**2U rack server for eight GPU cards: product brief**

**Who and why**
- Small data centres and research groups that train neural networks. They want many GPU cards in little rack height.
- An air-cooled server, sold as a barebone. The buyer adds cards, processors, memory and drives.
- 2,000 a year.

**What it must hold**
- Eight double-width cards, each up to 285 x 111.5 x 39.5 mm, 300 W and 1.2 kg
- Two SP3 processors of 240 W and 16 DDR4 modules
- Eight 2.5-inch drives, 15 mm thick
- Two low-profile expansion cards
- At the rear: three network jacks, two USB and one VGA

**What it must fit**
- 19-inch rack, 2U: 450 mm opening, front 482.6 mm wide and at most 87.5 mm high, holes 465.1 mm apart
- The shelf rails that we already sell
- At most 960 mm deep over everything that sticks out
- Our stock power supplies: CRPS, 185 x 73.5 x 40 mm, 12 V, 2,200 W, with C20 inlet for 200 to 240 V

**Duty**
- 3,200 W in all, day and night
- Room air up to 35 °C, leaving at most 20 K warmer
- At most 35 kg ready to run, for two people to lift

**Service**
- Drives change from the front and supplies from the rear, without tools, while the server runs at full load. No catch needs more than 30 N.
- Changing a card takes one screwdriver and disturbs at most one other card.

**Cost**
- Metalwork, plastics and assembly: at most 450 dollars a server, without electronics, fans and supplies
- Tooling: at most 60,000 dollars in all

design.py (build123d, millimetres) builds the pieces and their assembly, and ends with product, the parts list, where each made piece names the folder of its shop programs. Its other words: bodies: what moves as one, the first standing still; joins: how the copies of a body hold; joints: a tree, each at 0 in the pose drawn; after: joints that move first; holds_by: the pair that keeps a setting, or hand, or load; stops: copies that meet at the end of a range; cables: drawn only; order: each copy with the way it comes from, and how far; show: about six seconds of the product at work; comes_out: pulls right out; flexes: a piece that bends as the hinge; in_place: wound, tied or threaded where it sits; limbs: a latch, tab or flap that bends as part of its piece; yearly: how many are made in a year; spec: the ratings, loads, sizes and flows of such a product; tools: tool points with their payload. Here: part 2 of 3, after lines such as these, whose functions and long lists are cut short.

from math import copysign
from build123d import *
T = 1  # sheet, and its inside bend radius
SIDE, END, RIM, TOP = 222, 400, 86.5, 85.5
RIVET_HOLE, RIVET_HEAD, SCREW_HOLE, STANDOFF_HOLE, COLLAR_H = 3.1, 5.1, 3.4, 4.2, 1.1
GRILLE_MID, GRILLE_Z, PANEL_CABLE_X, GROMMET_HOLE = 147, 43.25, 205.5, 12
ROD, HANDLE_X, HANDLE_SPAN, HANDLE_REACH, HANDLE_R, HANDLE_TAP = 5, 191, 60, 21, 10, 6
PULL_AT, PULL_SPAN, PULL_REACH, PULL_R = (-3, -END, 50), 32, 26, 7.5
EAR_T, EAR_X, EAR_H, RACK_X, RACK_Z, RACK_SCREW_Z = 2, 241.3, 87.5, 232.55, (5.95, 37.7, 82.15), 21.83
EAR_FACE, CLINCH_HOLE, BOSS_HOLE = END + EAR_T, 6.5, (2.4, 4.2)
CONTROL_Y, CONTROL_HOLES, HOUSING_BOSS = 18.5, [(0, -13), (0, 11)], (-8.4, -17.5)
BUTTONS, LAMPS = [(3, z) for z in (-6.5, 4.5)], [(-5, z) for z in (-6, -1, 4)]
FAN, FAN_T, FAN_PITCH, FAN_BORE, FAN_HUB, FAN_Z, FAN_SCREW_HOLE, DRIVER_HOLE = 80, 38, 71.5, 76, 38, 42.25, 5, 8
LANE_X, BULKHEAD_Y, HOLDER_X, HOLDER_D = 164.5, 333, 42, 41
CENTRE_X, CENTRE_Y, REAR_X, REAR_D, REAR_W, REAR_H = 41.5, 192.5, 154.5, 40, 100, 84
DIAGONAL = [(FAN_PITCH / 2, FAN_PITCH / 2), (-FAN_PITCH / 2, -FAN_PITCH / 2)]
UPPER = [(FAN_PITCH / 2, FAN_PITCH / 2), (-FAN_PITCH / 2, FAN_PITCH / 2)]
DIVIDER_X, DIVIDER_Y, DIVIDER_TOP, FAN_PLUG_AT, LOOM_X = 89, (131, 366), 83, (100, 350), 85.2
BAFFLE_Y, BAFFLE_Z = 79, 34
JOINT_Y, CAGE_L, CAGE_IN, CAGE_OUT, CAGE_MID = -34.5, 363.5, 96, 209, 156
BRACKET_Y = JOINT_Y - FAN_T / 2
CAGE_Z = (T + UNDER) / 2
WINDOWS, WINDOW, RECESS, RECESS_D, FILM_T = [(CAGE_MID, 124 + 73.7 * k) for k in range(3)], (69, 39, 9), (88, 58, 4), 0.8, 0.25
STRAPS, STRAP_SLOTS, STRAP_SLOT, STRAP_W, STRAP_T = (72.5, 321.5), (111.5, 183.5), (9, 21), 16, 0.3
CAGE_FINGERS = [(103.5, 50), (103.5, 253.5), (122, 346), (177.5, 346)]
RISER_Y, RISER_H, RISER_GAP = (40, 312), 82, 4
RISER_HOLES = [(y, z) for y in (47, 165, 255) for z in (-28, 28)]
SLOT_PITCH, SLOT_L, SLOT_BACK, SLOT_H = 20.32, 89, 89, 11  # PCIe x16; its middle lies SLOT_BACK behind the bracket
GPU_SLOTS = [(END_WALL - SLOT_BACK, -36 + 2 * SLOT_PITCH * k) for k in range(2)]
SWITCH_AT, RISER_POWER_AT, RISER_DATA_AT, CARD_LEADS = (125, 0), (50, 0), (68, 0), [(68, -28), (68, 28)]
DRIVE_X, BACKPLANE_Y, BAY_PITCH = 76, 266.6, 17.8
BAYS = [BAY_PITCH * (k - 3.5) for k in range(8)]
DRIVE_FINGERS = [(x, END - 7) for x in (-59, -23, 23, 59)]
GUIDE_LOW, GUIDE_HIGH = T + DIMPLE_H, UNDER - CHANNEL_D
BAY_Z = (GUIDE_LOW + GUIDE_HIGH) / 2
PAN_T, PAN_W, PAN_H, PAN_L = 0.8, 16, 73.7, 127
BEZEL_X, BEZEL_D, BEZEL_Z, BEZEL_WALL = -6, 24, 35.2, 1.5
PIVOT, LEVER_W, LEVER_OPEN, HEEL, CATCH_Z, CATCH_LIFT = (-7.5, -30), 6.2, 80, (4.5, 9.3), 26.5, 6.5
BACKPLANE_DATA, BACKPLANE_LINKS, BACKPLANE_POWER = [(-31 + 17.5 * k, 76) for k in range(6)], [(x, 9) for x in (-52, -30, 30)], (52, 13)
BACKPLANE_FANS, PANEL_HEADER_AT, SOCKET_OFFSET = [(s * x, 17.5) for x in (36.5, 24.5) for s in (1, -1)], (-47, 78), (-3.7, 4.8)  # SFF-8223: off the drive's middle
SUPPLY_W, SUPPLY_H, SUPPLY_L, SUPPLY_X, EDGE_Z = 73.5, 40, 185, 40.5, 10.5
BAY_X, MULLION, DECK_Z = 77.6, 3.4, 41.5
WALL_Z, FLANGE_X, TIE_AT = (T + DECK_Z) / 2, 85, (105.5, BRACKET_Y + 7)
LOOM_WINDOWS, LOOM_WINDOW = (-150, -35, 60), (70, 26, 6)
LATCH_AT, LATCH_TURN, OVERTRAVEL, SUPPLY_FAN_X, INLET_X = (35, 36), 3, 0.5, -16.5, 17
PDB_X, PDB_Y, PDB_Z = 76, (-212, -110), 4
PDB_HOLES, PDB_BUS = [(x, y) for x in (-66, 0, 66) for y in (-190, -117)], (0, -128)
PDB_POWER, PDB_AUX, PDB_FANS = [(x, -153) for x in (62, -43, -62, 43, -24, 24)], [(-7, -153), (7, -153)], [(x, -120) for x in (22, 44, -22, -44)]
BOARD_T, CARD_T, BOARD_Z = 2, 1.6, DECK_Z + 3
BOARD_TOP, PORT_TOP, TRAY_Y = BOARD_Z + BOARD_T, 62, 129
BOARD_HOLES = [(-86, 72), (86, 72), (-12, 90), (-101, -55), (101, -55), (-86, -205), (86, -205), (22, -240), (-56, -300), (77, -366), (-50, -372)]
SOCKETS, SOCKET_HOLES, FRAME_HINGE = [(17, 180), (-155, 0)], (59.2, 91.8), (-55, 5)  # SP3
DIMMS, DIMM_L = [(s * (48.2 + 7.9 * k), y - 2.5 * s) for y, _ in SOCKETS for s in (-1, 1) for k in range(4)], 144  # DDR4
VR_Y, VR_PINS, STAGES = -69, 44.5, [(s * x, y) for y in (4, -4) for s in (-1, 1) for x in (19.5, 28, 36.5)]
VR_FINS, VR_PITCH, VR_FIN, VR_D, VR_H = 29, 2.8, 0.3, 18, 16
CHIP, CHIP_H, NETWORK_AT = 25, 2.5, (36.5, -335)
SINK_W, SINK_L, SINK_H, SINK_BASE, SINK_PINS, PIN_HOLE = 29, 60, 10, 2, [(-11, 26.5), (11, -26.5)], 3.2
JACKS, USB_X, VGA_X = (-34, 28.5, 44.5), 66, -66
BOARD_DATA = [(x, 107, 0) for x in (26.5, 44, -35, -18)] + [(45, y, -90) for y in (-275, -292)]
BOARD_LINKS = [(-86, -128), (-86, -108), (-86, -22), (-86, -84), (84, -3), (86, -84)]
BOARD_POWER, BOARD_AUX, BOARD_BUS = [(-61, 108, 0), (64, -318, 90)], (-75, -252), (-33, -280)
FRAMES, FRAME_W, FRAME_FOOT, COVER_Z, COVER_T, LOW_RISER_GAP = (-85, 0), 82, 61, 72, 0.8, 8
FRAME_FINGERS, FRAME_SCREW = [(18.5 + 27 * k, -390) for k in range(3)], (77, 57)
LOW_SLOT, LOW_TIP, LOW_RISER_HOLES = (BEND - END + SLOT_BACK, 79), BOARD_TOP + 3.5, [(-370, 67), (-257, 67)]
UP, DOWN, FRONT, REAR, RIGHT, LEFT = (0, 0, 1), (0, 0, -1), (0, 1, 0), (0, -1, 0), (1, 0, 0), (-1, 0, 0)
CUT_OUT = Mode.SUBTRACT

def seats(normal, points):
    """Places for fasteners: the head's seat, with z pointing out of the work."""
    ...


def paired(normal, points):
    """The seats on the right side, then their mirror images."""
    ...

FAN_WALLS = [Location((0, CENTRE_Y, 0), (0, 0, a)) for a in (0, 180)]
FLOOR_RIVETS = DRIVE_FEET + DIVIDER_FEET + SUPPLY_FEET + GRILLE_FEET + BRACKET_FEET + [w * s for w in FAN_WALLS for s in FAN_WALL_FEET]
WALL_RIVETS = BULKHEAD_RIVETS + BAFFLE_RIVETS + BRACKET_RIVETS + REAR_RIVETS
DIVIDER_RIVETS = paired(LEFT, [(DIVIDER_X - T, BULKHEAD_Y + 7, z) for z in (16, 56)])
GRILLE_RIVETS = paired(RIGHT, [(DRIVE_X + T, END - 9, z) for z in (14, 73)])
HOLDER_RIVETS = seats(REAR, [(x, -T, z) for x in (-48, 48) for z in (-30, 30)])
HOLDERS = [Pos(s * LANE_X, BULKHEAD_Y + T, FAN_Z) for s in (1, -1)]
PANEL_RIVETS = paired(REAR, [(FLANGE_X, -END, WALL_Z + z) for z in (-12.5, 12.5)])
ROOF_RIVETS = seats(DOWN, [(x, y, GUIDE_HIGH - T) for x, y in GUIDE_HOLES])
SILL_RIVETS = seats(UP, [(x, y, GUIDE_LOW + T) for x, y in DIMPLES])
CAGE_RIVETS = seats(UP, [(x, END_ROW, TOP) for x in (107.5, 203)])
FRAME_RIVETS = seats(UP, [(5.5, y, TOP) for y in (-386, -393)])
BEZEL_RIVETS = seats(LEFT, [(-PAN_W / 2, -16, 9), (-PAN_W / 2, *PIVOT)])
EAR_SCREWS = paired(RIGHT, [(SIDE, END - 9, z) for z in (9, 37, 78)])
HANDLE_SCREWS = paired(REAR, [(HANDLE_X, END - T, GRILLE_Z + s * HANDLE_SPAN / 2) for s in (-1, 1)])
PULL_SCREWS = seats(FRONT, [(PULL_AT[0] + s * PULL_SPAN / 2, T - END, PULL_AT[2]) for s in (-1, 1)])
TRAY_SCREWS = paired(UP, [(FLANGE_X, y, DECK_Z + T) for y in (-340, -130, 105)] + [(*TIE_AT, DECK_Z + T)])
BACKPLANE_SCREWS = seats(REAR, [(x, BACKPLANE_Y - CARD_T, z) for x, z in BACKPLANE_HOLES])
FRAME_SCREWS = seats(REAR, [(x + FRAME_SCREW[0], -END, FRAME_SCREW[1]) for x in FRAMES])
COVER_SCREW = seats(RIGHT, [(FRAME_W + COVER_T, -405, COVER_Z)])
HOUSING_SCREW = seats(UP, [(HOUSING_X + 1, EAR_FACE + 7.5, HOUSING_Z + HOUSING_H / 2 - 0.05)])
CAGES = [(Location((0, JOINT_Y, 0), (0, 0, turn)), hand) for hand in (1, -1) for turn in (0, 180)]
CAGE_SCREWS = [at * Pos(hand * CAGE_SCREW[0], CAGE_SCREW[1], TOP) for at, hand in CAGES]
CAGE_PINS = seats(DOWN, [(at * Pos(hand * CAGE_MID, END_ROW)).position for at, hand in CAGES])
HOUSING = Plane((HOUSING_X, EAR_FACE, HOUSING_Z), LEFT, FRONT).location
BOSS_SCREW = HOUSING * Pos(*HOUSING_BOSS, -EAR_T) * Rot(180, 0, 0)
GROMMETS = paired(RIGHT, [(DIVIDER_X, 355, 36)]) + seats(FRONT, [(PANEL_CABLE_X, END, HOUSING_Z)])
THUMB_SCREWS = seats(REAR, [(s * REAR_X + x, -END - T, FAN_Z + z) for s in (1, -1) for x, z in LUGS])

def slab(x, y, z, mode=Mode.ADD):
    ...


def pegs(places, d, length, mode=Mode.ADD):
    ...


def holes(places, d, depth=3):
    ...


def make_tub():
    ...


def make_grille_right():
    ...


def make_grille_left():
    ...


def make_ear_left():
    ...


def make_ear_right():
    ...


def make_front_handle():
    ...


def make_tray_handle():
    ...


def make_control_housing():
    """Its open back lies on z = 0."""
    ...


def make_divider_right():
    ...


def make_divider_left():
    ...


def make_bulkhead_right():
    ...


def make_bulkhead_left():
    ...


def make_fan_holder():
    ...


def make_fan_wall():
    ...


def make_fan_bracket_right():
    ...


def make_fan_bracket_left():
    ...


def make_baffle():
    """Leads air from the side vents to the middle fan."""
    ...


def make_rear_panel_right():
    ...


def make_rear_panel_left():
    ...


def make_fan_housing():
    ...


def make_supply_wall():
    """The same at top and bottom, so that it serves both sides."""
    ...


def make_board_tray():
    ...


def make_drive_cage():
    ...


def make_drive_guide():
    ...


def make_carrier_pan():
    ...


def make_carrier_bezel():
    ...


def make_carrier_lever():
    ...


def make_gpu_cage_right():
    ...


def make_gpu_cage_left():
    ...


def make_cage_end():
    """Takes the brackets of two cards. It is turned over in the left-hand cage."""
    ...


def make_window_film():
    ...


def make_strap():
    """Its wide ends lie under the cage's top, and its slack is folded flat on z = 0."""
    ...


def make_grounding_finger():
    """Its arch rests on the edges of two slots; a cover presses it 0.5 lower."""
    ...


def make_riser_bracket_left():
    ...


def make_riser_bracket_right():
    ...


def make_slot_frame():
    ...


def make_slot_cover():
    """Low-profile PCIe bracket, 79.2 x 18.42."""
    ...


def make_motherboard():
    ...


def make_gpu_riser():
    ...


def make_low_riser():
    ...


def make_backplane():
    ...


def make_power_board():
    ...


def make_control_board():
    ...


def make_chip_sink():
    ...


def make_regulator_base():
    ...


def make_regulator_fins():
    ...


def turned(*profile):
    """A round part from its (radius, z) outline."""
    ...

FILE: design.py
def screw(head, height, d, length):
    with BuildPart() as part:
        add(turned((0, -length), (d / 2 - 0.3, -length), (d / 2, 0.3 - length), (d / 2, 0), (head / 2, 0), (head / 2, height - 0.4), (head / 2 - 0.6, height), (0, height)))
        with Locations((0, 0, height)):
            Box(d, 0.7, 1.2, mode=CUT_OUT)
            Box(0.7, d, 1.2, mode=CUT_OUT)
    return part.part


def block(w, l, h, mouth=None):
    """A part that stands on z = 0; mouth: width, length and depth of an opening in its top."""
    with BuildPart() as part:
        slab((-w / 2, w / 2), (-l / 2, l / 2), (0, h))
        if mouth:
            with Locations((0, 0, h)):
                Box(mouth[0], mouth[1], 2 * mouth[2], mode=CUT_OUT)
    return part.part

def make_rivet():
    return turned((0.9, 0), (0.9, -4), (1.6, -4), (2.2, -3), (2.2, -2), (1.5, -2), (1.5, -0.6), (RIVET_HEAD / 2, 0))


def make_dome_rivet():
    return turned((0.9, 0.9), (0.9, -4), (1.6, -4), (2.2, -3), (2.2, -2), (1.5, -2), (1.5, 0), (3, 0), (2.2, 0.6))


def make_pivot_rivet():
    z = -2.4 - LEVER_W
    return turned((0, 0), (0, z - 1), (3.5, z - 1), (3.5, z), (2, z), (2, -2), (1.5, -2), (1.5, -0.6), (RIVET_HEAD / 2, 0))


def make_guide_pin():
    return turned((0, 0), (0, -9), (0.8, -9), (2, -6), (2, -T), (1.5, -T), (1.5, -0.6), (RIVET_HEAD / 2, 0))


def make_grommet():
    r = GROMMET_HOLE / 2
    return turned((r - 1.2, 1.5), (r - 1.2, -5), (r - 0.3, -5), (r + 0.4, -T), (r, -T), (r, 0), (r + 1.5, 0), (r + 1.5, 1), (r + 1, 1.5))


def make_edge_guard():
    """A U-strip laid round a window."""
    with BuildPart() as guard:
        l, w, r = LOOM_WINDOW
        with BuildSketch(Plane.XY.offset(-T - 1), Plane.XY):
            RectangleRounded(l + 4, w + 4, r + 2)
        with BuildSketch(Plane.XY.offset(-T)):
            RectangleRounded(l, w, r)
        extrude(amount=1)
        with BuildSketch():
            RectangleRounded(l - 2, w - 2, r - 1)
        extrude(amount=T + 1, both=True, mode=CUT_OUT)
    return guard.part


def make_standoff(length):
    return turned((1.5, 0), (STANDOFF_HOLE / 2, 0), (STANDOFF_HOLE / 2, length), (1.5, length))


def make_push_pin():
    z, under = CHIP_H + SINK_BASE, -BOARD_T
    return turned((0, under - 1.7), (1, under - 1.7), (2, under), (1.45, under), (1.45, z), (2.5, z), (2.5, z + 4), (3, z + 4), (3, z + 5), (0, z + 5))


def make_fan_frame():
    """The outlet lies on z = 0."""
    with BuildPart() as frame:
        with BuildSketch(Plane.XY, Plane.XY.offset(FAN_T - 4)):
            RectangleRounded(FAN, FAN, 4)
        extrude(amount=4)
        pegs([(0, 0)], FAN - 0.4, FAN_T)
        with BuildSketch(Plane.XY.offset(12), Plane.XY.offset(18), Plane.XY.offset(24)):
            RectangleRounded(FAN - 0.6, FAN - 0.6, 34)  # ribs
        extrude(amount=1.5)
        holes([(0, 0)], FAN_BORE, FAN_T)
        pegs([(0, 0)], FAN_HUB, 8)
        with PolarLocations((FAN_BORE + FAN_HUB) / 4, 7):
            Box((FAN_BORE - FAN_HUB) / 2 + 1, 1.2, 8, align=(Align.CENTER, Align.CENTER, Align.MIN))
        holes(GridLocations(FAN_PITCH, FAN_PITCH, 2, 2).local_locations, 4.3, FAN_T)
    return frame.part


def make_fan_rotor():
    with BuildPart() as rotor:
        with PolarLocations(26, 5):
            with Locations(Location((0, 0, 23), (40, 0, 0))):
                Box(26, 34, 1.2)
        pegs([(0, 0)], FAN_BORE - 1.6, FAN_T, Mode.INTERSECT)
        pegs([(0, 0, 8.4)], FAN_HUB, FAN_T - 9.4)
    return rotor.part


def make_fan_plug():
    with BuildPart() as plug:
        slab((-3.5, 3.5), (-9, 9), (-9, 0))
        slab((-5.5, 5.5), (-12, 12), (0, 2.3))
        slab((-4, 4), (-3, 3), (-2, -T))  # barbs
        for x in (-2.2, 2.2):
            slab((x - 0.5, x + 0.5), (-9, 9), (-7, 0), CUT_OUT)
    return plug.part


def make_supply_case():
    """Its outer face lies on y = 0."""
    with BuildPart() as case:
        x, z = SUPPLY_W / 2, SUPPLY_H / 2
        slab((-x, x), (0, SUPPLY_L), (0, SUPPLY_H))
        slab((LATCH_AT[0] - 1.9, x), (0, LATCH_AT[1]), (z - 6, z + 6), CUT_OUT)
        slab((INLET_X - 13, INLET_X + 13), (0, 22), (z - 17, z + 17), CUT_OUT)
        with BuildSketch(Plane.XZ):
            with Locations((SUPPLY_FAN_X, z)):
                Circle(18)
        extrude(amount=-28, mode=CUT_OUT)
        with BuildSketch(Plane.XZ):
            with Locations((SUPPLY_FAN_X, z)):
                Circle(10.5)
                Rectangle(38, 1.6, rotation=45)
                Rectangle(38, 1.6, rotation=-45)
        extrude(amount=-T)
    return case.part


def make_supply_contacts():
    """CRPS card edge, 2 x 25."""
    with BuildPart() as edge:
        slab((-32, 32), (SUPPLY_L, SUPPLY_L + 11), (EDGE_Z - T - CARD_T / 2, EDGE_Z - T + CARD_T / 2))
    return edge.part


def make_supply_fan():
    with BuildPart() as fan:
        pegs(seats(FRONT, [(SUPPLY_FAN_X, 2, SUPPLY_H / 2)]), 36, 26)
    return fan.part


def make_supply_inlet():
    """IEC 60320 C20."""
    with BuildPart() as inlet:
        z = SUPPLY_H / 2
        slab((INLET_X - 13, INLET_X + 13), (-2, 22), (z - 17, z + 17))
        with BuildSketch(Plane.XZ.offset(2)):
            with Locations((INLET_X, z)):
                RectangleRounded(21, 29, 3)
        extrude(amount=-20, mode=CUT_OUT)
        for x, dz, tip in ((-4, 0, 0), (4, -6.5, 3), (4, 6.5, 3)):
            slab((INLET_X + x - 3, INLET_X + x + 3), (tip, 18), (z + dz - 1, z + dz + 1))
    return inlet.part


def make_supply_handle():
    with BuildPart() as handle:
        slab((SUPPLY_FAN_X - 20, SUPPLY_FAN_X + 20), (-6, 0), (0.5, 15))
        with BuildSketch(Plane.XZ):
            with Locations((SUPPLY_FAN_X, 15)):
                RectangleRounded(33, 22, 3)
        extrude(amount=6, mode=CUT_OUT)
    return handle.part


def make_supply_spring():
    """The latch's leaf, whose barb stands behind the chassis edge."""
    with BuildPart() as leaf:
        (x, y), z = LATCH_AT, SUPPLY_H / 2
        with BuildSketch(Plane.XY.offset(z - 5)):
            Polygon((x, y), (x, -3), (x + 0.6, -3), (x + 0.6, 1.1), (x + 3.3, 1.1), (x + 3.3, 1.7), (x + 0.6, 10), (x + 0.6, y))
            Polygon((x + 0.6, 1.7), (x + 2.65, 1.7), (x + 0.6, 8), mode=CUT_OUT)
        extrude(amount=10)
    return leaf.part


def make_supply_latch():
    with BuildPart() as tab:
        with BuildSketch(Plane.YZ.offset(LATCH_AT[0] - 3.5)):
            with Locations((-16, SUPPLY_H / 2 - 2)):
                RectangleRounded(26, 20, 4)
        extrude(amount=4.5)
    return tab.part


def make_supply_socket():
    with BuildPart() as socket:
        z = EDGE_Z - PDB_Z - BOARD_T
        slab((-35, 35), (0, 15), (0, 9))
        slab((-32.3, 32.3), (0, 11.5), (z - 1, z + 1), CUT_OUT)
        mouth = socket.faces().sort_by(Axis.Y)[0].inner_wires()[0]
        chamfer(mouth.edges(), 1.5)
    return socket.part

def make_socket_base():
    """SP3: contact field, stiffener frame and the posts through the board, drawn together."""
    with BuildPart() as base:
        with BuildSketch():
            RectangleRounded(78, 118, 3)
        extrude(amount=3)
        slab((-30, 30), (-39, 39), (3, 4.8))
        slab((-8, 8), (FRAME_HINGE[0] - 3, FRAME_HINGE[0] + 2), (3, 7))
        studs = [(-23, 51.5), (23, 51.5), (-32.6, -53.5), (32.6, -53.5)]
        pegs(studs, 6, 6.2)
        pegs([(x, y, 1) for x, y in studs], 3.5, 6, CUT_OUT)
        pegs([Pos(0, 0, -BOARD_T) * p for p in GridLocations(*SOCKET_HOLES, 2, 2).local_locations], 3.8, BOARD_T + 4.5)
    return base.part


def make_socket_backplate():
    with BuildPart() as plate:
        slab((-37, 37), (-54, 54), (-BOARD_T - 1.5, -BOARD_T))
        slab((-7, 7), (-31, 31), (-BOARD_T - 1.5, -BOARD_T), CUT_OUT)  # room for capacitors
    return plate.part


def make_force_frame():
    with BuildPart() as frame:
        with BuildSketch(Plane.XY.offset(4.8)):
            half = [(9, -51), (9, -57), (26, -57), (26, -42), (37, -42), (37, 37), (28, 41), (14, 55)]
            Polygon(*half, *[(-x, y) for x, y in half[::-1]])
            RectangleRounded(52, 70, 3, mode=CUT_OUT)
        extrude(amount=2)
        with Locations((0, 47, 6.8), (-18.5, -49, 6.8), (18.5, -49, 6.8)):
            add(turned((0, 0), (3.5, 0), (3.5, 1.2), (2.6, 2), (1.5, 2), (1.5, 0.6), (0, 0.6)))
    return frame.part


def make_rail_frame():
    """Carries the processor; only its two finger tabs show."""
    with BuildPart() as frame:
        slab((-36, 36), (40, 42), (3, 4.6))
        for s in (-1, 1):
            slab((s * 32, s * 36), (42, 57), (3, 4.6))
            slab((s * 32, s * 36), (50, 57), (4.6, 8))
    return frame.part


def make_socket_cap():
    with BuildPart() as cap:
        with BuildSketch(Plane.XY.offset(4.8)):
            RectangleRounded(51, 69, 3)
        extrude(amount=4)
        for y in (-28, 28):
            slab((-18, 18), (y - 3, y + 3), (8, 9), CUT_OUT)
    return cap.part


def make_dimm_slot():
    with BuildPart() as slot:
        slab((-3.25, 3.25), (-DIMM_L / 2, DIMM_L / 2), (0, 2.4))
        slab((-3.25, 3.25), (7 - DIMM_L / 2, DIMM_L / 2 - 7), (2.4, 6))
        for y in ((7 - DIMM_L / 2, 4.9), (6.3, DIMM_L / 2 - 7)):  # the key stands between
            slab((-0.75, 0.75), y, (2.4, 6), CUT_OUT)
    return slot.part


def make_dimm_latch():
    with BuildPart() as latch:
        slab((-3.1, 3.1), (0, 7), (2.4, 15))
        slab((-0.75, 0.75), (0, 1.8), (2.4, 13), CUT_OUT)
    return latch.part


def make_network_jack():
    """RJ45 jack, its mouth toward -y."""
    with BuildPart() as jack:
        slab((-8, 8), (0, 25), (0, 13.2))
        for half, start, z in ((5.95, 0, (2, 8.8)), (3.15, 0, (8.8, 10.3)), (2.03, 0, (10.3, 11.8)), (3.15, 2.4, (10.3, 11.8))):
            slab((-half, half), (start, 11), z, CUT_OUT)
    return jack.part


def make_usb_sockets():
    with BuildPart() as usb:
        slab((-7, 7), (0, 17), (0, 13.8))
        for z in (0.9, 7.8):
            slab((-6.25, 6.25), (0, 9), (z, z + 5.1), CUT_OUT)
            slab((-5.5, 5.5), (0.5, 9), (z + 2.7, z + 4.5))
    return usb.part


def make_video_socket():
    with BuildPart() as vga:
        slab((-15.5, 15.5), (0, 14), (0, 12.5))
        with BuildSketch(Plane.XZ):
            with Locations((0, 6.25)):
                fillet(Trapezoid(16.3, 7.9, 80, rotation=180).vertices(), 2)
                with GridLocations(25, 0, 2, 1):
                    RegularPolygon(2.7, 6)
                    Circle(1.3, mode=CUT_OUT)
                with GridLocations(2.29, 1.98, 5, 3):
                    Rectangle(1, 1, mode=CUT_OUT)
        extrude(amount=6)
    return vga.part


def make_data_socket():
    """Lying on the board, its mouth toward +y."""
    with BuildPart() as socket:
        slab((-6.5, 6.5), (-10, 10), (0, 10))
        slab((-5.5, 5.5), (2, 10), (1.5, 8.5), CUT_OUT)
        slab((-6.5, 6.5), (-1, 0), (9.4, 10), CUT_OUT)
    return socket.part


def make_data_plug():
    with BuildPart() as plug:
        slab((-5.52, 5.52), (-8, 0), (-3.5, 3.5))
        slab((-6.5, 6.5), (0, 11), (-3.8, 4.5))
    return plug.part


def make_tact_switch():
    with BuildPart() as switch:
        add(block(6, 6, 3.5))
        pegs([(0, 0)], 3.5, 8)
    return switch.part


# ---------------------------------------------------------------- places

FAN_AXES = [(s * x, y) for x, y in ((LANE_X, BULKHEAD_Y + HOLDER_D - FAN_T), (CENTRE_X, CENTRE_Y - FAN_T / 2), (LANE_X, BRACKET_Y), (REAR_X, T - END - REAR_D)) for s in (1, -1)]
FANS = [Location((x, y, FAN_Z), (-90, 0, 0)) for x, y in FAN_AXES]
FAN_SCREWS = (seats(FRONT, [(x + a, y + FAN_T + T, FAN_Z + b) for x, y in FAN_AXES[:2] for a, b in UPPER])
              + seats(FRONT, [(x + a, y + FAN_T + T, FAN_Z + b) for x, y in FAN_AXES[2:4] for a, b in UPPER])
              + seats(REAR, [(x + a, y - T, FAN_Z + b) for x, y in FAN_AXES[2:6] for a, b in UPPER])
              + seats(REAR, [(x + a, y - T, FAN_Z + b) for x, y in FAN_AXES[6:] for a, b in DIAGONAL]))
TURNED = [at * (Pos() if hand > 0 else Location((0, 0, 2 * CAGE_Z), (0, 180, 0))) for at, hand in CAGES]
RISERS = [at * Pos(CAGE_IN + RISER_GAP + BOARD_T, 0, CAGE_Z) * Plane.YZ.location for at in TURNED]  # their top faces
LOW_RISERS = [Pos(x + LOW_RISER_GAP + CARD_T, 0, 0) * Plane.YZ.location for x in FRAMES]
BOARD, PDB, BACKPLANE = Pos(0, 0, BOARD_TOP), Pos(0, 0, PDB_Z + BOARD_T), Plane.XZ.offset(CARD_T - BACKPLANE_Y).location
CONTROL, ACROSS, OVER = HOUSING * Pos(0, 0, CONTROL_Y), Rot(0, 0, 90), Rot(180, 0, 0)
CHIPS = [r * Pos(*SWITCH_AT) * ACROSS for r in RISERS] + [BOARD * Pos(*NETWORK_AT)]
SOCKET_PLACES = [BOARD * Location((0, y, 0), (0, 0, turn)) for y, turn in SOCKETS]
DATA_SOCKETS = [BOARD * Location((x, y, 0), (0, 0, turn)) for x, y, turn in BOARD_DATA]
DATA_PLUGS = [DATA_SOCKETS[k] * Pos(0, 10, 5) for k in (0, 1, 4, 5)] + [BACKPLANE * Pos(*p, 13) * Rot(90, 0, 0) for p in BACKPLANE_DATA[:2]]
LINKS = [r * Pos(*RISER_DATA_AT) for r in RISERS] + [BOARD * Pos(*p) for p in BOARD_LINKS] + [BACKPLANE * Pos(*p) * ACROSS for p in BACKPLANE_LINKS]
POWER = [r * Pos(*RISER_POWER_AT) * ACROSS for r in RISERS] + [BOARD * Location((x, y, 0), (0, 0, turn)) for x, y, turn in BOARD_POWER] + [PDB * Pos(*p) * ACROSS for p in PDB_POWER]
AUX = [BOARD * Pos(*BOARD_AUX) * ACROSS, BACKPLANE * Pos(*BACKPLANE_POWER)] + [PDB * Pos(*p) * ACROSS for p in PDB_AUX]
CARD_PLUG_Y = [(58, 84)] * 3 + [(84, 160)]  # they lie on the floor until cards are fitted
CARD_PLUGS = [at * Pos(hand * 190, y, T) for (at, hand), ys in zip(CAGES, CARD_PLUG_Y) for y in ys]
CARRIERS = [Pos(x, END, BAY_Z) for x in BAYS]
EDGE_GUARDS = [Plane((s * (BAY_X + T), y, WALL_Z), FRONT, (s, 0, 0)).location for s in (1, -1) for y in LOOM_WINDOWS[:2]]
LEAD_PLUGS = [Pos(s * 116, -36, 50) for s in (1, -1)] + [Location((s * 94, -370, 56), (-90, 0, 0)) for s in (1, -1)]
SUPPLIES = [Pos(s * SUPPLY_X, -END, T) for s in (-1, 1)]
FAN_PLUGS = [Pos(s * FAN_PLUG_AT[0], FAN_PLUG_AT[1], DIVIDER_TOP) for s in (1, -1)]

if __name__ == "__main__":
    rivet, m3, standoff = make_rivet(), screw(6, 0.8, 3, 5), make_standoff(RISER_GAP)
    slot, chip = block(7.5, SLOT_L, SLOT_H, (1.75, 85, 7.5)), block(CHIP, CHIP, CHIP_H)
    thumb_screw = turned((0, -4.5), (1.5, -4.5), (1.5, 0), (3.5, 0), (3.5, 7), (4.5, 7), (4.5, 11.5), (4, 12), (0, 12))
    knurl = CLINCH_HOLE + 0.09
    rack_screw = turned((0, -EAR_T), (knurl / 2, -EAR_T), (knurl / 2, 0), (5, 0), (5, 11), (6.3, 11), (6.3, 22), (5.3, 23), (0, 23))

    def copies(piece, places):
        return [place * piece for place in places]

    assembly = Compound(children=[
        make_tub(),  # Tub-1
        make_grille_right(),  # Right grille-1
        make_grille_left(),  # Left grille-1
        make_ear_right(),  # Right ear-1
        make_ear_left(),  # Left ear-1
        *copies(rack_screw, paired(FRONT, [(RACK_X, EAR_FACE, RACK_SCREW_Z)])),  # Rack screw
        *copies(make_front_handle(), [Plane((s * HANDLE_X, END, GRILLE_Z), UP, FRONT).location for s in (1, -1)]),  # Front handle
        HOUSING * make_control_housing(),  # Control housing-1
        CONTROL * make_control_board(),  # Control board-1
        *copies(make_tact_switch(), [CONTROL * Pos(*p, CARD_T) for p in BUTTONS]),  # Button
        *copies(screw(4.2, 1.6, 2.2, 6.5), [CONTROL * Pos(*p) * OVER for p in CONTROL_HOLES]),  # Control screw
        BOSS_SCREW * turned((0, 0), (0, -6.5), (1.1, -6.5), (1.1, -0.9), (2, 0)),  # Boss screw-1
        make_divider_right(),  # Right divider-1
        make_divider_left(),  # Left divider-1
        *copies(make_fan_plug(), FAN_PLUGS),  # Fan plug
        make_bulkhead_right(),  # Right bulkhead-1
        make_bulkhead_left(),  # Left bulkhead-1
        *copies(make_fan_holder(), HOLDERS),  # Fan holder
        *copies(make_fan_wall(), FAN_WALLS),  # Fan wall
        make_fan_bracket_right(),  # Right fan bracket-1
        make_fan_bracket_left(),  # Left fan bracket-1
        *copies(make_baffle(), [Pos(), Location((0, 0, 2 * BAFFLE_Z), (0, 180, 0))]),  # Baffle
        make_rear_panel_right(),  # Right rear panel-1
        make_rear_panel_left(),  # Left rear panel-1
        *copies(make_fan_housing(), [Pos(s * REAR_X, -END, FAN_Z) for s in (1, -1)]),  # Fan housing
        *copies(thumb_screw, THUMB_SCREWS),  # Thumb screw
        *copies(make_fan_frame(), FANS),  # Fan frame
        *copies(make_fan_rotor(), FANS),  # Fan rotor
        *copies(screw(7, 1, 4.8, 8), FAN_SCREWS),  # Fan screw
        *copies(make_supply_wall(), [Pos(), Location((0, 0, 2 * WALL_Z), (0, 180, 0))]),  # Supply wall
        make_board_tray(),  # Board tray-1
        Plane(PULL_AT, RIGHT, REAR).location * make_tray_handle(),  # Tray handle-1
        make_drive_cage(),  # Drive cage-1
        *copies(make_drive_guide(), [Pos(0, 0, GUIDE_LOW), Location((0, 0, GUIDE_HIGH), (0, 180, 0))]),  # Drive guide
        *copies(make_carrier_pan(), CARRIERS),  # Carrier pan
        *copies(make_carrier_bezel(), CARRIERS),  # Carrier bezel
        *copies(make_carrier_lever(), CARRIERS),  # Carrier lever
        *copies(rivet, [c * BEZEL_RIVETS[0] for c in CARRIERS]),  # Bezel rivet
        *copies(make_pivot_rivet(), [c * BEZEL_RIVETS[1] for c in CARRIERS]),  # Pivot rivet
        BACKPLANE * Pos(0, 0, -CARD_T) * make_backplane(),  # Backplane-1
        *copies(block(6, 45, 9, (2, 41, 5)), [BACKPLANE * Pos(x + SOCKET_OFFSET[0], BAY_Z + SOCKET_OFFSET[1], -CARD_T) * OVER for x in BAYS]),  # Drive socket
        *copies(block(13, 11, 13, (11, 7, 8)), [BACKPLANE * Pos(*p) for p in BACKPLANE_DATA]),  # Upright data socket
        *copies(make_gpu_cage_right(), [at for at, _ in CAGES[:2]]),  # Right GPU cage
        *copies(make_gpu_cage_left(), [at for at, _ in CAGES[2:]]),  # Left GPU cage
        *copies(make_cage_end(), TURNED),  # Cage end
        *copies(rivet, [at * Pos((hand - 1) * s.position.X, 0) * s for at, hand in CAGES for s in CAGE_RIVETS]),  # Cage rivet
        *copies(make_window_film(), [at * Pos(hand * x, y, TOP - RECESS_D) for at, hand in CAGES for x, y in WINDOWS]),  # Window film
        *copies(make_strap(), [at * Location((0, y, TOP), (0, 0, 90 - 90 * hand)) for at, hand in CAGES for y in STRAPS]),  # Strap
        *copies(make_grounding_finger(), [at * Pos(hand * x, y, TOP) for at, hand in CAGES for x, y in CAGE_FINGERS]
                + [Pos(x + a, b, TOP) for x in FRAMES for a, b in FRAME_FINGERS] + [Pos(*p, TOP) for p in DRIVE_FINGERS]),  # Grounding finger
        *copies(make_gpu_riser(), [r * Pos(0, 0, -BOARD_T) for r in RISERS]),  # GPU riser
        *copies(standoff, [r * Pos(*p, -BOARD_T - RISER_GAP) for r in RISERS for p in RISER_HOLES]),  # Riser standoff
        *copies(m3, [r * Pos(*p) for r in RISERS for p in RISER_HOLES]),  # Riser screw
        *copies(slot, [r * Pos(*p) * ACROSS for r in RISERS for p in GPU_SLOTS] + [r * Pos(*LOW_SLOT) * ACROSS for r in LOW_RISERS]
                + [BOARD * Pos(x + LOW_RISER_GAP + CARD_T / 2, LOW_SLOT[0]) for x in FRAMES]),  # Card slot
        *copies(chip, CHIPS[:4]),  # Switch chip
        CHIPS[4] * chip,  # Network chip-1
        *copies(make_chip_sink(), [c * Pos(0, 0, CHIP_H) for c in CHIPS]),  # Chip sink
        *copies(make_push_pin(), [c * Pos(*p) for c in CHIPS for p in SINK_PINS] + [BOARD * Pos(s * VR_PINS, VR_Y) for s in (-1, 1)]),  # Push pin
        *copies(m3, CAGE_SCREWS),  # Cage screw
        *copies(make_guide_pin(), CAGE_PINS),  # Guide pin
        *copies(make_supply_case(), SUPPLIES),  # Supply case
        *copies(make_supply_contacts(), SUPPLIES),  # Supply contacts
        *copies(make_supply_fan(), SUPPLIES),  # Supply fan
        *copies(make_supply_inlet(), SUPPLIES),  # Supply inlet
        *copies(make_supply_handle(), SUPPLIES),  # Supply handle
        *copies(make_supply_spring(), SUPPLIES),  # Supply spring
        *copies(make_supply_latch(), SUPPLIES),  # Supply latch
        Pos(0, 0, PDB_Z) * make_power_board(),  # Power board-1
        *copies(make_supply_socket(), [PDB * Pos(s * SUPPLY_X, SUPPLY_L - END + OVERTRAVEL) for s in (-1, 1)]),  # Supply socket
        *copies(standoff, [Pos(*p) for p in PDB_HOLES]),  # Floor standoff
        *copies(m3, [PDB * Pos(*p) for p in PDB_HOLES]),  # Power board screw
        Pos(0, 0, BOARD_Z) * make_motherboard(),  # Motherboard-1
        *copies(make_standoff(BOARD_Z - DECK_Z), [Pos(*p, DECK_Z) for p in BOARD_HOLES]),  # Tray standoff
        *copies(screw(6, 0.8, 3, 4), [BOARD * Pos(*p) for p in BOARD_HOLES]),  # Board screw
        *copies(make_socket_base(), SOCKET_PLACES),  # Processor socket
        *copies(make_socket_backplate(), SOCKET_PLACES),  # Socket backplate
        *copies(make_force_frame(), SOCKET_PLACES),  # Force frame
        *copies(make_rail_frame(), SOCKET_PLACES),  # Rail frame
        *copies(make_socket_cap(), SOCKET_PLACES),  # Socket cap
        *copies(make_dimm_slot(), [BOARD * Pos(*p) for p in DIMMS]),  # Memory slot
        *copies(make_dimm_latch(), [BOARD * Pos(*p) * Rot(0, 0, turn) * Pos(0, DIMM_L / 2 - 7) for p in DIMMS for turn in (0, 180)]),  # Memory latch
        *copies(block(5, 6, 1), [BOARD * Pos(x, VR_Y + y) for x, y in STAGES]),  # Power stage
        BOARD * Pos(0, VR_Y, 1) * block(80, 16, CHIP_H - 1),  # Thermal pad-1
        BOARD * Pos(0, VR_Y, CHIP_H) * make_regulator_base(),  # Regulator base-1

        BOARD * Pos(-(VR_FINS - 1) * VR_PITCH / 2, VR_Y - VR_D / 2, CHIP_H + SINK_BASE) * Plane.YZ.location * make_regulator_fins(),  # Regulator fins-1
        *copies(make_network_jack(), [BOARD * Pos(x, -END) for x in JACKS]),  # Network jack
        BOARD * Pos(USB_X, -END) * make_usb_sockets(),  # USB sockets-1
        BOARD * Pos(VGA_X, -END) * make_video_socket(),  # Video socket-1
        *copies(make_data_socket(), DATA_SOCKETS),  # Data socket
        *copies(make_data_plug(), DATA_PLUGS),  # Data plug
        *copies(block(7, 18, 12), LINKS),  # Link connector
        *copies(block(35, 18, 10), POWER),  # Power connector
        *copies(block(18, 10, 10), AUX),  # Small power connector
        *copies(block(14, 18, 10), CARD_PLUGS),  # Card plug
        Pos(FRAMES[0], 0) * make_riser_bracket_left(),  # Left riser bracket-1
        Pos(FRAMES[1], 0) * make_riser_bracket_right(),  # Right riser bracket-1
        *copies(make_slot_frame(), [Pos(x, 0) for x in FRAMES]),  # Slot frame
        *copies(make_slot_cover(), [Pos(x, 0) for x in FRAMES]),  # Slot cover
        *copies(make_low_riser(), [r * Pos(0, 0, -CARD_T) for r in LOW_RISERS]),  # Low riser
        *copies(make_standoff(LOW_RISER_GAP), [r * Pos(*p, -CARD_T - LOW_RISER_GAP) for r in LOW_RISERS for p in LOW_RISER_HOLES]),  # Bracket standoff
        *copies(m3, [r * Pos(*p) for r in LOW_RISERS for p in LOW_RISER_HOLES]),  # Low riser screw
        *copies(m3, [Pos(x, 0) * COVER_SCREW[0] for x in FRAMES]),  # Cover screw
        *copies(m3, FRAME_SCREWS),  # Frame screw
        *copies(screw(6, 0.8, 3, 6), EAR_SCREWS),  # Ear screw
        *copies(m3, HANDLE_SCREWS + PULL_SCREWS),  # Handle screw
        *copies(m3, TRAY_SCREWS),  # Tray screw
        *copies(m3, BACKPLANE_SCREWS),  # Backplane screw
        *copies(m3, HOUSING_SCREW),  # Housing screw
        *copies(rivet, [Pos(x, 0) * s for x in FRAMES for s in FRAME_RIVETS]),  # Frame rivet
        *copies(rivet, FLOOR_RIVETS),  # Floor rivet
        *copies(rivet, WALL_RIVETS),  # Wall rivet
        *copies(make_dome_rivet(), DIVIDER_RIVETS),  # Divider rivet
        *copies(make_dome_rivet(), GRILLE_RIVETS),  # Grille rivet
        *copies(make_grommet(), GROMMETS),  # Grommet
        *copies(make_edge_guard(), EDGE_GUARDS),  # Edge guard
        *copies(block(7, 6, 16), LEAD_PLUGS),  # Lead plug
        *copies(rivet, [h * s for h in HOLDERS for s in HOLDER_RIVETS]),  # Holder rivet
        *copies(rivet, PANEL_RIVETS),  # Panel rivet
        *copies(rivet, ROOF_RIVETS),  # Roof rivet
        *copies(rivet, SILL_RIVETS),  # Sill rivet
    ])

# ---------------------------------------------------------------- product

GALVANISED, PLASTIC = "galvanised steel DX51D", "PC-ABS V0"
SUPPLY, FAN_UNIT = "CRPS power supply 185 x 73.5 x 40, 230 V in, 12 V 2200 W out, with fan, fuse and C20 inlet", "server fan 80 x 38 12 V 45 W 130 CFM 1100 Pa"
SP3, DDR4 = "SP3 processor socket, 4094 contacts, with frames, backplate and cap", "DDR4 DIMM socket, 288 contacts, with latches"


def made(material, finish, *names, **more):
    """Each name's folder is that of its function: Right grille, grille_right."""
    folder = lambda words: "_".join(words[1:] + words[:1] if words[0] in ("left", "right") else words)
    return {n: {"folder": folder(n.lower().split()), "material": material, "finish": finish, **more} for n in names}


def bought(what, material, finish, grams, *names, **more):
    return {n: {"bought": what, "material": material, "finish": finish, "grams": grams, **more} for n in names}


def thread(d, pitch, length):
    return [{"male": True, "d": d, "pitch": pitch, "from": [0, 0, 0], "to": [0, 0, -length]}]


def run(name, count, group=0, skip=0):
    """The names of count copies, in the given group of that size."""
    return [f"{name}-{skip + count * group + k + 1}" for k in range(count)]


def put(names, way, travel=30, **more):
    return {"put": [names] if isinstance(names, str) else names, "from": way, "travel": travel, **more}


def drive(name, places, which=None):
    """Steps that put fasteners in along their own axes."""
    ways = {}
    for k in which or range(len(places)):
        ways.setdefault(tuple(round(v) for v in Plane(places[k]).z_dir), []).append(f"{name}-{k + 1}")
    return [put(names, way, 12) for way, names in ways.items()]


def clip(names):
    """Each is sprung open, and closes round the web between its two slots."""
    return {"put": names, "in_place": "opened"}


def build(group, first, *steps):
    return {"group": group, "steps": [{"put": [first]}, *steps]}


def slip(group, *path):
    return {"put": ["@" + group], "path": path}


def fan(k):
    return [f"Fan frame-{k + 1}", f"Fan rotor-{k + 1}"]


def cable(d, finish, *points, bodies=("frame", "frame")):
    p = [Vector(q) for q in points]
    ways = [Vector((c.X - a.X) * (b.X not in (a.X, c.X) or b in (a, c)), c.Y - a.Y, c.Z - a.Z).normalized() for a, b, c in zip(p[:1] + p, p, p[1:] + p[-1:])]
    owners = [bodies[0]] + ["frame"] * (len(p) - 2) + [bodies[1]]
    return {"d": d, "finish": finish, "through": [[o, tuple(q), tuple(w)] for o, q, w in zip(owners, p, ways)]}


def loom(d, finishes, step, *points, **more):
    """Wires side by side."""
    return [cable(d, f + " plastic", *[Vector(p) + Vector(step) * (k - (len(finishes) - 1) / 2) for p in points], **more) for k, f in enumerate(finishes)]


def at(place, *point):
    return (place * Pos(*point)).position


SIDES = ("Right", "Left")
CAGE_NAMES = run("Right GPU cage", 2) + run("Left GPU cage", 2)
CAGE_OUTWARD = [tuple(round(v) for v in Plane(r).z_dir) for r in RISERS]
ON_RISER = [run("Card slot", 2, k) + [f"{n}-{k + 1}" for n in ("Switch chip", "Link connector", "Power connector")] for k in range(4)]
ON_BOARD = (run("Processor socket", 2) + run("Memory slot", 16) + run("Power stage", 12) + run("Data socket", 6) + run("Card slot", 2, skip=10) + run("Link connector", 6, skip=4)
            + run("Power connector", 2, skip=4) + run("Network jack", 3) + ["Network chip-1", "USB sockets-1", "Video socket-1", "Small power connector-1"])
ON_BACKPLANE = run("Upright data socket", 6) + run("Link connector", 3, skip=10) + ["Small power connector-2"]
ON_PDB = run("Supply socket", 2) + run("Power connector", 6, skip=6) + run("Small power connector", 2, 1)
PLUGGED = [f"Data socket-{k}" for k in (1, 2, 5, 6)] + run("Upright data socket", 2)
BLUE, POLES = "#6cc4dc plastic", ("yellow", "black")

product = {
    "name": "2U rack server for eight GPUs",
    "yearly": 2000,
    "pieces": {
        **made(GALVANISED, "zinc steel", "Tub", "Fan holder", "Fan wall", "Baffle", "Fan housing", "Supply wall", "Board tray", "Drive cage", "Drive guide", "Carrier pan", "Cage end",
               "Slot frame", "Slot cover", *[f"{s} {n}" for s in SIDES for n in ("grille", "ear", "divider", "bulkhead", "fan bracket", "rear panel", "GPU cage", "riser bracket")]),
        **made("mild steel S235", "chrome", "Front handle"),
        **made("mild steel S235", "black paint", "Tray handle"),
        **made(PLASTIC, "black plastic", "Control housing", "Carrier bezel", "Carrier lever"),
        **made("PC", "clear", "Window film"),
        **made("PET", "white plastic", "Strap", flexible=True),
        **made("phosphor bronze", "phosphor bronze", "Grounding finger", flexible=True),
        **made("aluminium 6063-T6", "aluminium", "Chip sink"),
        **made("aluminium 1050-H14", "nickel", "Regulator base", "Regulator fins"),
        **made("FR4", "#123f7c plastic", "Motherboard", "Backplane", "Power board", "GPU riser", "Low riser", "Control board"),
        **bought("steel blind rivet 3 x 5, countersunk", "mild steel", "zinc steel", 0.3, *[n + " rivet" for n in ("Floor", "Wall", "Holder", "Panel", "Roof", "Sill", "Cage", "Frame", "Bezel")], set=True),
        **bought("steel blind rivet 3 x 5, dome head", "mild steel", "zinc steel", 0.3, "Divider rivet", "Grille rivet", set=True),
        **bought("shoulder rivet 4 x 6.6, countersunk tail", "mild steel", "zinc steel", 1, "Pivot rivet", set=True),
        **bought("wafer head screw M3x5, cross recess, nylon patch", "mild steel", "nickel", 0.4, threads=thread(3, 0.5, 5),
                 *[n + " screw" for n in ("Riser", "Cage", "Power board", "Low riser", "Cover", "Frame", "Handle", "Tray", "Backplane", "Housing")]),
        **bought("wafer head screw M3x4, cross recess, nylon patch", "mild steel", "nickel", 0.35, "Board screw", threads=thread(3, 0.5, 4)),
        **bought("wafer head screw M3x6, cross recess, nylon patch", "mild steel", "nickel", 0.45, "Ear screw", threads=thread(3, 0.5, 6)),
        **bought("self-tapping fan screw 4.8 x 8", "mild steel", "nickel", 1.1, "Fan screw", threads=thread(4.8, -1.6, 8)),
        **bought("tapping screw 2.2 x 6.5", "mild steel", "zinc steel", 0.3, "Control screw", threads=thread(2.2, -0.8, 6.5)),
        **bought("countersunk tapping screw 2.2 x 6.5", "mild steel", "zinc steel", 0.2, "Boss screw", threads=thread(2.2, -0.8, 6.5)),
        **bought("captive thumb screw M3 with cap", "mild steel", "#8fb2dc plastic", 3, "Thumb screw", threads=thread(3, 0.5, 4.5)),  # drawn without its retainer
        **bought("captive panel screw M5, retracted, with knurled self-clinching shank", "mild steel", "nickel", 14, "Rack screw"),
        **bought("riveting pilot pin 4 x 8", "mild steel", "zinc steel", 0.8, "Guide pin", set=True),
        **{n + " standoff": {"bought": f"STANDOFF M3x{l}"} for n, l in (("Riser", RISER_GAP), ("Floor", PDB_Z), ("Tray", 3), ("Bracket", LOW_RISER_GAP))},
        **bought(FAN_UNIT, "PBT-GF30", "black plastic", 110, "Fan frame", "Fan rotor"),
        **bought("nylon snap bushing for a 12 mm hole in 1 mm sheet, bore 9.6", "PA6", "black plastic", 0.4, "Grommet"),
        **bought("edge guard strip for 1 mm sheet, 182 long", "TPE", "black rubber", 1.3, "Edge guard", flexible=True),
        **bought("wire-to-wire plug and socket 2 x 2, 3.0 pitch, 5 A", "PA6", "black plastic", 1, "Lead plug"),
        **bought("fan plug, panel mount, 4 poles", "PA6", "white plastic", 2, "Fan plug"),
        **bought(SUPPLY, "mild steel", "zinc steel", 950, "Supply case"),
        **bought(SUPPLY, "FR4", "brass", 3, "Supply contacts"),
        **bought(SUPPLY, "PBT-GF30", "black plastic", 25, "Supply fan", "Supply inlet"),
        **bought(SUPPLY, "PBT-GF30", "black plastic", 2, "Supply handle"),
        **bought(SUPPLY, "stainless spring steel 301", "stainless steel", 2, "Supply spring", flexible=True),
        **bought(SUPPLY, "PC-ABS", "#f0a040 plastic", 3, "Supply latch"),
        **bought("CRPS card edge socket 2 x 25, right angle, 200 A", "PBT-GF30", "black plastic", 22, "Supply socket"),
        **bought(SP3, "stainless steel", "#9a968c paint", 70, "Processor socket", "Socket backplate", "Force frame"),
        **bought(SP3, "PC", "#4a5054 plastic", 8, "Socket cap"),
        **bought(SP3, "PC", "#2f6fd0 plastic", 1, "Rail frame"),
        **bought(DDR4, "PA6-GF30", "black plastic", 8, "Memory slot"),
        **bought(DDR4, "PA6-GF30", "#2f6fd0 plastic", 0.5, "Memory latch"),
        **bought("PCIe x16 slot, 164 contacts", "PA6-GF30", "black plastic", 9, "Card slot"),  # drawn without key and contacts
        **bought("PCIe switch chip, 48 lanes, BGA 25 x 25, 9 W", "epoxy", "black plastic", 4, "Switch chip"),
        **bought("dual 10 Gb/s network chip, BGA 25 x 25, 8 W", "epoxy", "black plastic", 4, "Network chip"),
        **bought("power stage chip, QFN 5 x 6, 12 V 50 A, 2 W", "epoxy", "black plastic", 0.1, "Power stage"),
        **bought("thermal pad 80 x 16 x 1.5, 6 W/mK", "silicone", "grey rubber", 5, "Thermal pad"),
        **bought("heat sink push pin 3 with spring", "PA6", "white plastic", 0.4, "Push pin", flexible=True),  # its spring is drawn solid, and the grease under the sink is left out
        **bought("RJ45 jack with magnetics, shielded", "brass", "nickel", 6, "Network jack"),
        **bought("USB 3 type A socket, double, shielded", "brass", "nickel", 5, "USB sockets"),
        **bought("VGA socket DE-15, right angle", "PBT-GF30", "#1f5fc8 plastic", 8, "Video socket"),
        **bought("SlimSAS socket, right angle", "brass", "nickel", 2, "Data socket"),
        **bought("SlimSAS socket, upright", "brass", "nickel", 2, "Upright data socket"),
        **bought("SlimSAS cable plug", "PBT-GF30", "black plastic", 3, "Data plug"),
        **bought("SlimSAS 8i header with its cable plug", "PBT-GF30", "black plastic", 4, "Link connector"),
        **bought("SFF-8639 drive socket", "PA6-GF30", "black plastic", 4, "Drive socket"),
        **bought("power header 2 x 8, 4.2 pitch, 72 A, with its cable plug", "PA6", "black plastic", 12, "Power connector"),
        **bought("power header 2 x 4, 4.2 pitch, 36 A, with its cable plug", "PA6", "black plastic", 6, "Small power connector"),
        **bought("cable plug 2 x 4, 4.2 pitch, for a card's 12 V inlet", "PA6", "black plastic", 3, "Card plug"),
        **bought("tact switch 6 x 6 x 8", "PA6", "dark grey plastic", 0.3, "Button"),
    },
    "bodies": {
        "frame": ["Tub-1"],
        **{f"rotor {k + 1}": fan(k)[1:] for k in range(8)},
        **{f"cage {k + 1}": [CAGE_NAMES[k], *ON_RISER[k], *[c for n, count in (
            ("Cage end", 1), ("Cage rivet", 2), ("Window film", 3), ("Strap", 2), ("Grounding finger", 4), ("GPU riser", 1),
            ("Riser standoff", 6), ("Riser screw", 6), ("Chip sink", 1), ("Push pin", 2)) for c in run(n, count, k)]] for k in range(4)},
        **{f"cage screw {k}": [f"Cage screw-{k}"] for k in range(1, 5)},
        **{f"supply {k}": [f"Supply {n}-{k}" for n in ("case", "contacts", "fan", "inlet", "handle")] for k in (1, 2)},
        **{f"latch {k}": [f"Supply spring-{k}", f"Supply latch-{k}"] for k in (1, 2)},
        **{f"carrier {k}": [f"{n}-{k}" for n in ("Carrier pan", "Carrier bezel", "Bezel rivet", "Pivot rivet")] for k in range(1, 9)},
        **{f"lever {k}": [f"Carrier lever-{k}"] for k in range(1, 9)},
    },
    "joins": [
        *[[n, host, "press"] for names, host in (  # self-clinching: the sheet flows into a groove
            (run("Floor standoff", 6), "Tub-1"), (run("Tray standoff", len(BOARD_HOLES)), "Board tray-1"),
            *[(run("Riser standoff", 6, k), CAGE_NAMES[k]) for k in range(4)],
            *[(run("Bracket standoff", 2, k), SIDES[1 - k] + " riser bracket-1") for k in (0, 1)]) for n in names],
        *[[n, host, "solder"] for names, host in (
            (ON_BOARD, "Motherboard-1"), (ON_BACKPLANE + run("Drive socket", 8), "Backplane-1"), (ON_PDB, "Power board-1"), (run("Button", 2), "Control board-1"),
            *[(ON_RISER[k], f"GPU riser-{k + 1}") for k in range(4)], *[([f"Card slot-{9 + k}"], f"Low riser-{k + 1}") for k in (0, 1)],
            (["Regulator fins-1"], "Regulator base-1")) for n in names],
        *[[n, host, "snap"] for names, host in (
            *[(run("Grounding finger", 4, k), CAGE_NAMES[k]) for k in range(4)], *[(run("Grounding finger", 3, k, 16), f"Slot frame-{k + 1}") for k in (0, 1)],
            (run("Grounding finger", 4, skip=22), "Drive cage-1"), *[(run("Push pin", 2, k), f"GPU riser-{k + 1}") for k in range(4)],
            (run("Push pin", 4, 2), "Motherboard-1"), *[([f"Fan plug-{k + 1}", f"Grommet-{k + 1}"], SIDES[k] + " divider-1") for k in (0, 1)],
            (["Grommet-3"], "Right grille-1"), *[(run("Edge guard", 2, k), f"Supply wall-{k + 1}") for k in (0, 1)]) for n in names],
        *[[n, CAGE_NAMES[k], "glue"] for k in range(4) for n in run("Window film", 3, k) + run("Strap", 2, k)],  # by adhesive tape
        ["Thermal pad-1", "Regulator base-1", "glue"],  # by its own tack
        *[[n, "Tub-1", "stake"] for n in run("Guide pin", 4)],
        *[[f"Rack screw-{k + 1}", SIDES[k] + " ear-1", "press"] for k in (0, 1)],  # the ferrule is clinched; the screw turns in it
        *[[n, "Tub-1", "rests"] for n in run("Card plug", 8)],
        *[[f"Data plug-{k + 1}", n, "press"] for k, n in enumerate(PLUGGED)],  # held by their contacts and a latch
    ],
    "joints": [  # rear fans, rear risers and tray also come off once their screws are undone
        *[{"name": f"rotor {k + 1}", "type": "hinge", "on": "frame", "moves": f"rotor {k + 1}", "at": f.position, "axis": FRONT} for k, f in enumerate(FANS)],
        *[j for k, s in enumerate(CAGE_SCREWS, 1) for j in (
            {"name": f"cage {k}", "type": "slide", "on": "frame", "moves": f"cage {k}", "at": s.position, "axis": UP, "range": [0, 95], "comes_out": True, "holds_by": "hand", "after": {f"cage screw {k}": 3240}},
            {"name": f"cage screw {k}", "type": "screw", "on": "frame", "moves": f"cage screw {k}", "at": s.position, "axis": UP, "pitch": 0.5, "range": [0, 3240], "comes_out": True})],
        *[j for k, s in enumerate(SUPPLIES, 1) for j in (
            {"name": f"supply {k}", "type": "slide", "on": "frame", "moves": f"supply {k}", "at": s.position, "axis": REAR, "range": [0, 200], "comes_out": True, "after": {f"latch {k}": LATCH_TURN}},
            {"name": f"latch {k}", "type": "hinge", "on": f"supply {k}", "moves": f"latch {k}", "at": at(s, *LATCH_AT, SUPPLY_H / 2), "axis": DOWN, "range": [0, LATCH_TURN], "flexes": f"Supply spring-{k}"})],
        *[j for k, c in enumerate(CARRIERS, 1) for j in (
            {"name": f"carrier {k}", "type": "slide", "on": "frame", "moves": f"carrier {k}", "at": c.position, "axis": FRONT, "range": [0, 135], "comes_out": True, "after": {f"lever {k}": LEVER_OPEN}},
            {"name": f"lever {k}", "type": "hinge", "on": f"carrier {k}", "moves": f"lever {k}", "at": at(c, 0, *PIVOT), "axis": LEFT, "range": [0, LEVER_OPEN],
             "after": {f"catch {k}": CATCH_LIFT}, "holds_by": [f"Carrier bezel-{k}", f"Carrier lever-{k}"]})],
    ],
    "limbs": [{"name": f"catch {k}", "of": f"Carrier bezel-{k}", "box": [[BEZEL_X - 0.1, BEZEL_WALL + 0.5 - BEZEL_D, CATCH_Z - 2], [PAN_W / 2 + 0.1, 2, CATCH_Z + 4]],
               "at": at(c, 0, BEZEL_WALL + 0.5 - BEZEL_D, CATCH_Z + BEZEL_WALL / 2), "axis": RIGHT, "range": [0, CATCH_LIFT]} for k, c in enumerate(CARRIERS, 1)],
    "stops": [{"joint": f"lever {k}", "at": LEVER_OPEN, "between": [f"Carrier lever-{k}", f"Carrier bezel-{k}"]} for k in range(1, 9)],
    "cables": [  # bundles, such as the eight 16 AWG wires of each pole to a riser, are drawn as single strands; a cage's plugs are pulled as it is lifted
        cable(4.5, BLUE, at(DATA_PLUGS[4], 0, 11), (-38, 230, 76), (-58, 229, 78), (-78, 238, 80), (-LOOM_X, 212, 81), (-LOOM_X, 175, 81), (-58, 125, 76), (-53, 85, 68), (-72, 10, 66), (-79, -70, 66), (-86, -108, 68), at(LINKS[5], 0, 0, 12)),
        cable(4.5, BLUE, at(DATA_PLUGS[5], 0, 11), (-20, 230, 76), (-50, 225, 74), (-76, 230, 75), (-LOOM_X, 208, 76), (-LOOM_X, 172, 76), (-52, 128, 71), (-42, 80, 67), (-62, 8, 66), (-77, -70, 71), (-84, -126, 70), at(LINKS[4], 0, 0, 12)),
        *[cable(4.5, BLUE, at(DATA_PLUGS[k], 0, 11), (22 + 14 * k, 146 + 2 * k, 54), (0, 155 + 5 * k, 60), (-55, 150 + 5 * k, 64), (-LOOM_X, 168, 66 + 5 * k), (-LOOM_X, 215, 66 + 5 * k), (-62, 238, 40), at(LINKS[10 + k], 0, 0, 12)) for k in (0, 1)],
        *[cable(5, "black plastic", at(DATA_PLUGS[2 + k], 0, 11), (80, -270 - 14 * k, 54), (90, -235, 58 + 6 * k), (84, -150, 64 + 3 * k), (70 + 6 * k, -50, 66), (79 + 5 * k, 100, 68), (LOOM_X, 165, 72 + 6 * k),
                (LOOM_X, 220, 72 + 6 * k), (56, 240, 34), at(LINKS[12], 0, 8 * k - 4, 12)) for k in (0, 1)],
        *[c for pole, up in zip(POLES, (1.5, -1.5)) for c in loom(
            2.4, [pole] * 8, (3.4, 0, 0), at(POWER[4], 0, 9, 5 + up), (-63, 136 + up, 53 + up), (-63, 142 + up, 35), (-58, 110, 22 - up), (-30, -110, 28 - up), at(POWER[10], 0, up, 10))],
        *[c for pole, up in zip(POLES, (1.5, -1.5)) for c in loom(
            2.4, [pole] * 8, (0, 3.4, 0), at(POWER[5], 0, -9, 5 + up), (85, -310, 54 + up), (93 + up, -285, 46), (93 + up, -205, 22), (84, -160, 22 + up), (60, -152, 28 + up), at(POWER[11], 0, up, 10))],
        *loom(2.2, ("yellow", "red", "orange", "black"), (0, 3.5, 0), at(AUX[0], 0, 5, 5), (-89, -262, 52), (-93, -258, 36), (-93, -190, 24), (-84, -160, 24), (-60, -150, 30), (-12, -153, 30), at(AUX[2], 0, 0, 10)),

        *loom(5, POLES, (0, 0, 5.2), at(AUX[1], 0, 0, 10), (64, 240, 13), (LOOM_X, 222, 14), (LOOM_X, 160, 14), (40, 110, 14), (8, -120, 26), at(AUX[3], 0, 0, 10)),
        *[c for k, (cage, hand) in enumerate(CAGES) for c in loom(
            7, POLES, (0, 0, 7.2), at(POWER[k], 0, 0, 10), at(cage, hand * 119, 42, 34), at(cage, hand * 107, 27, 19), at(cage, hand * 92, 21, 19),
            (copysign(60, POWER[k].position.X), -66, 21), at(POWER[6 + k], 0, -8, 22), at(POWER[6 + k], 0, 0, 10), bodies=(f"cage {k + 1}", "frame"))],
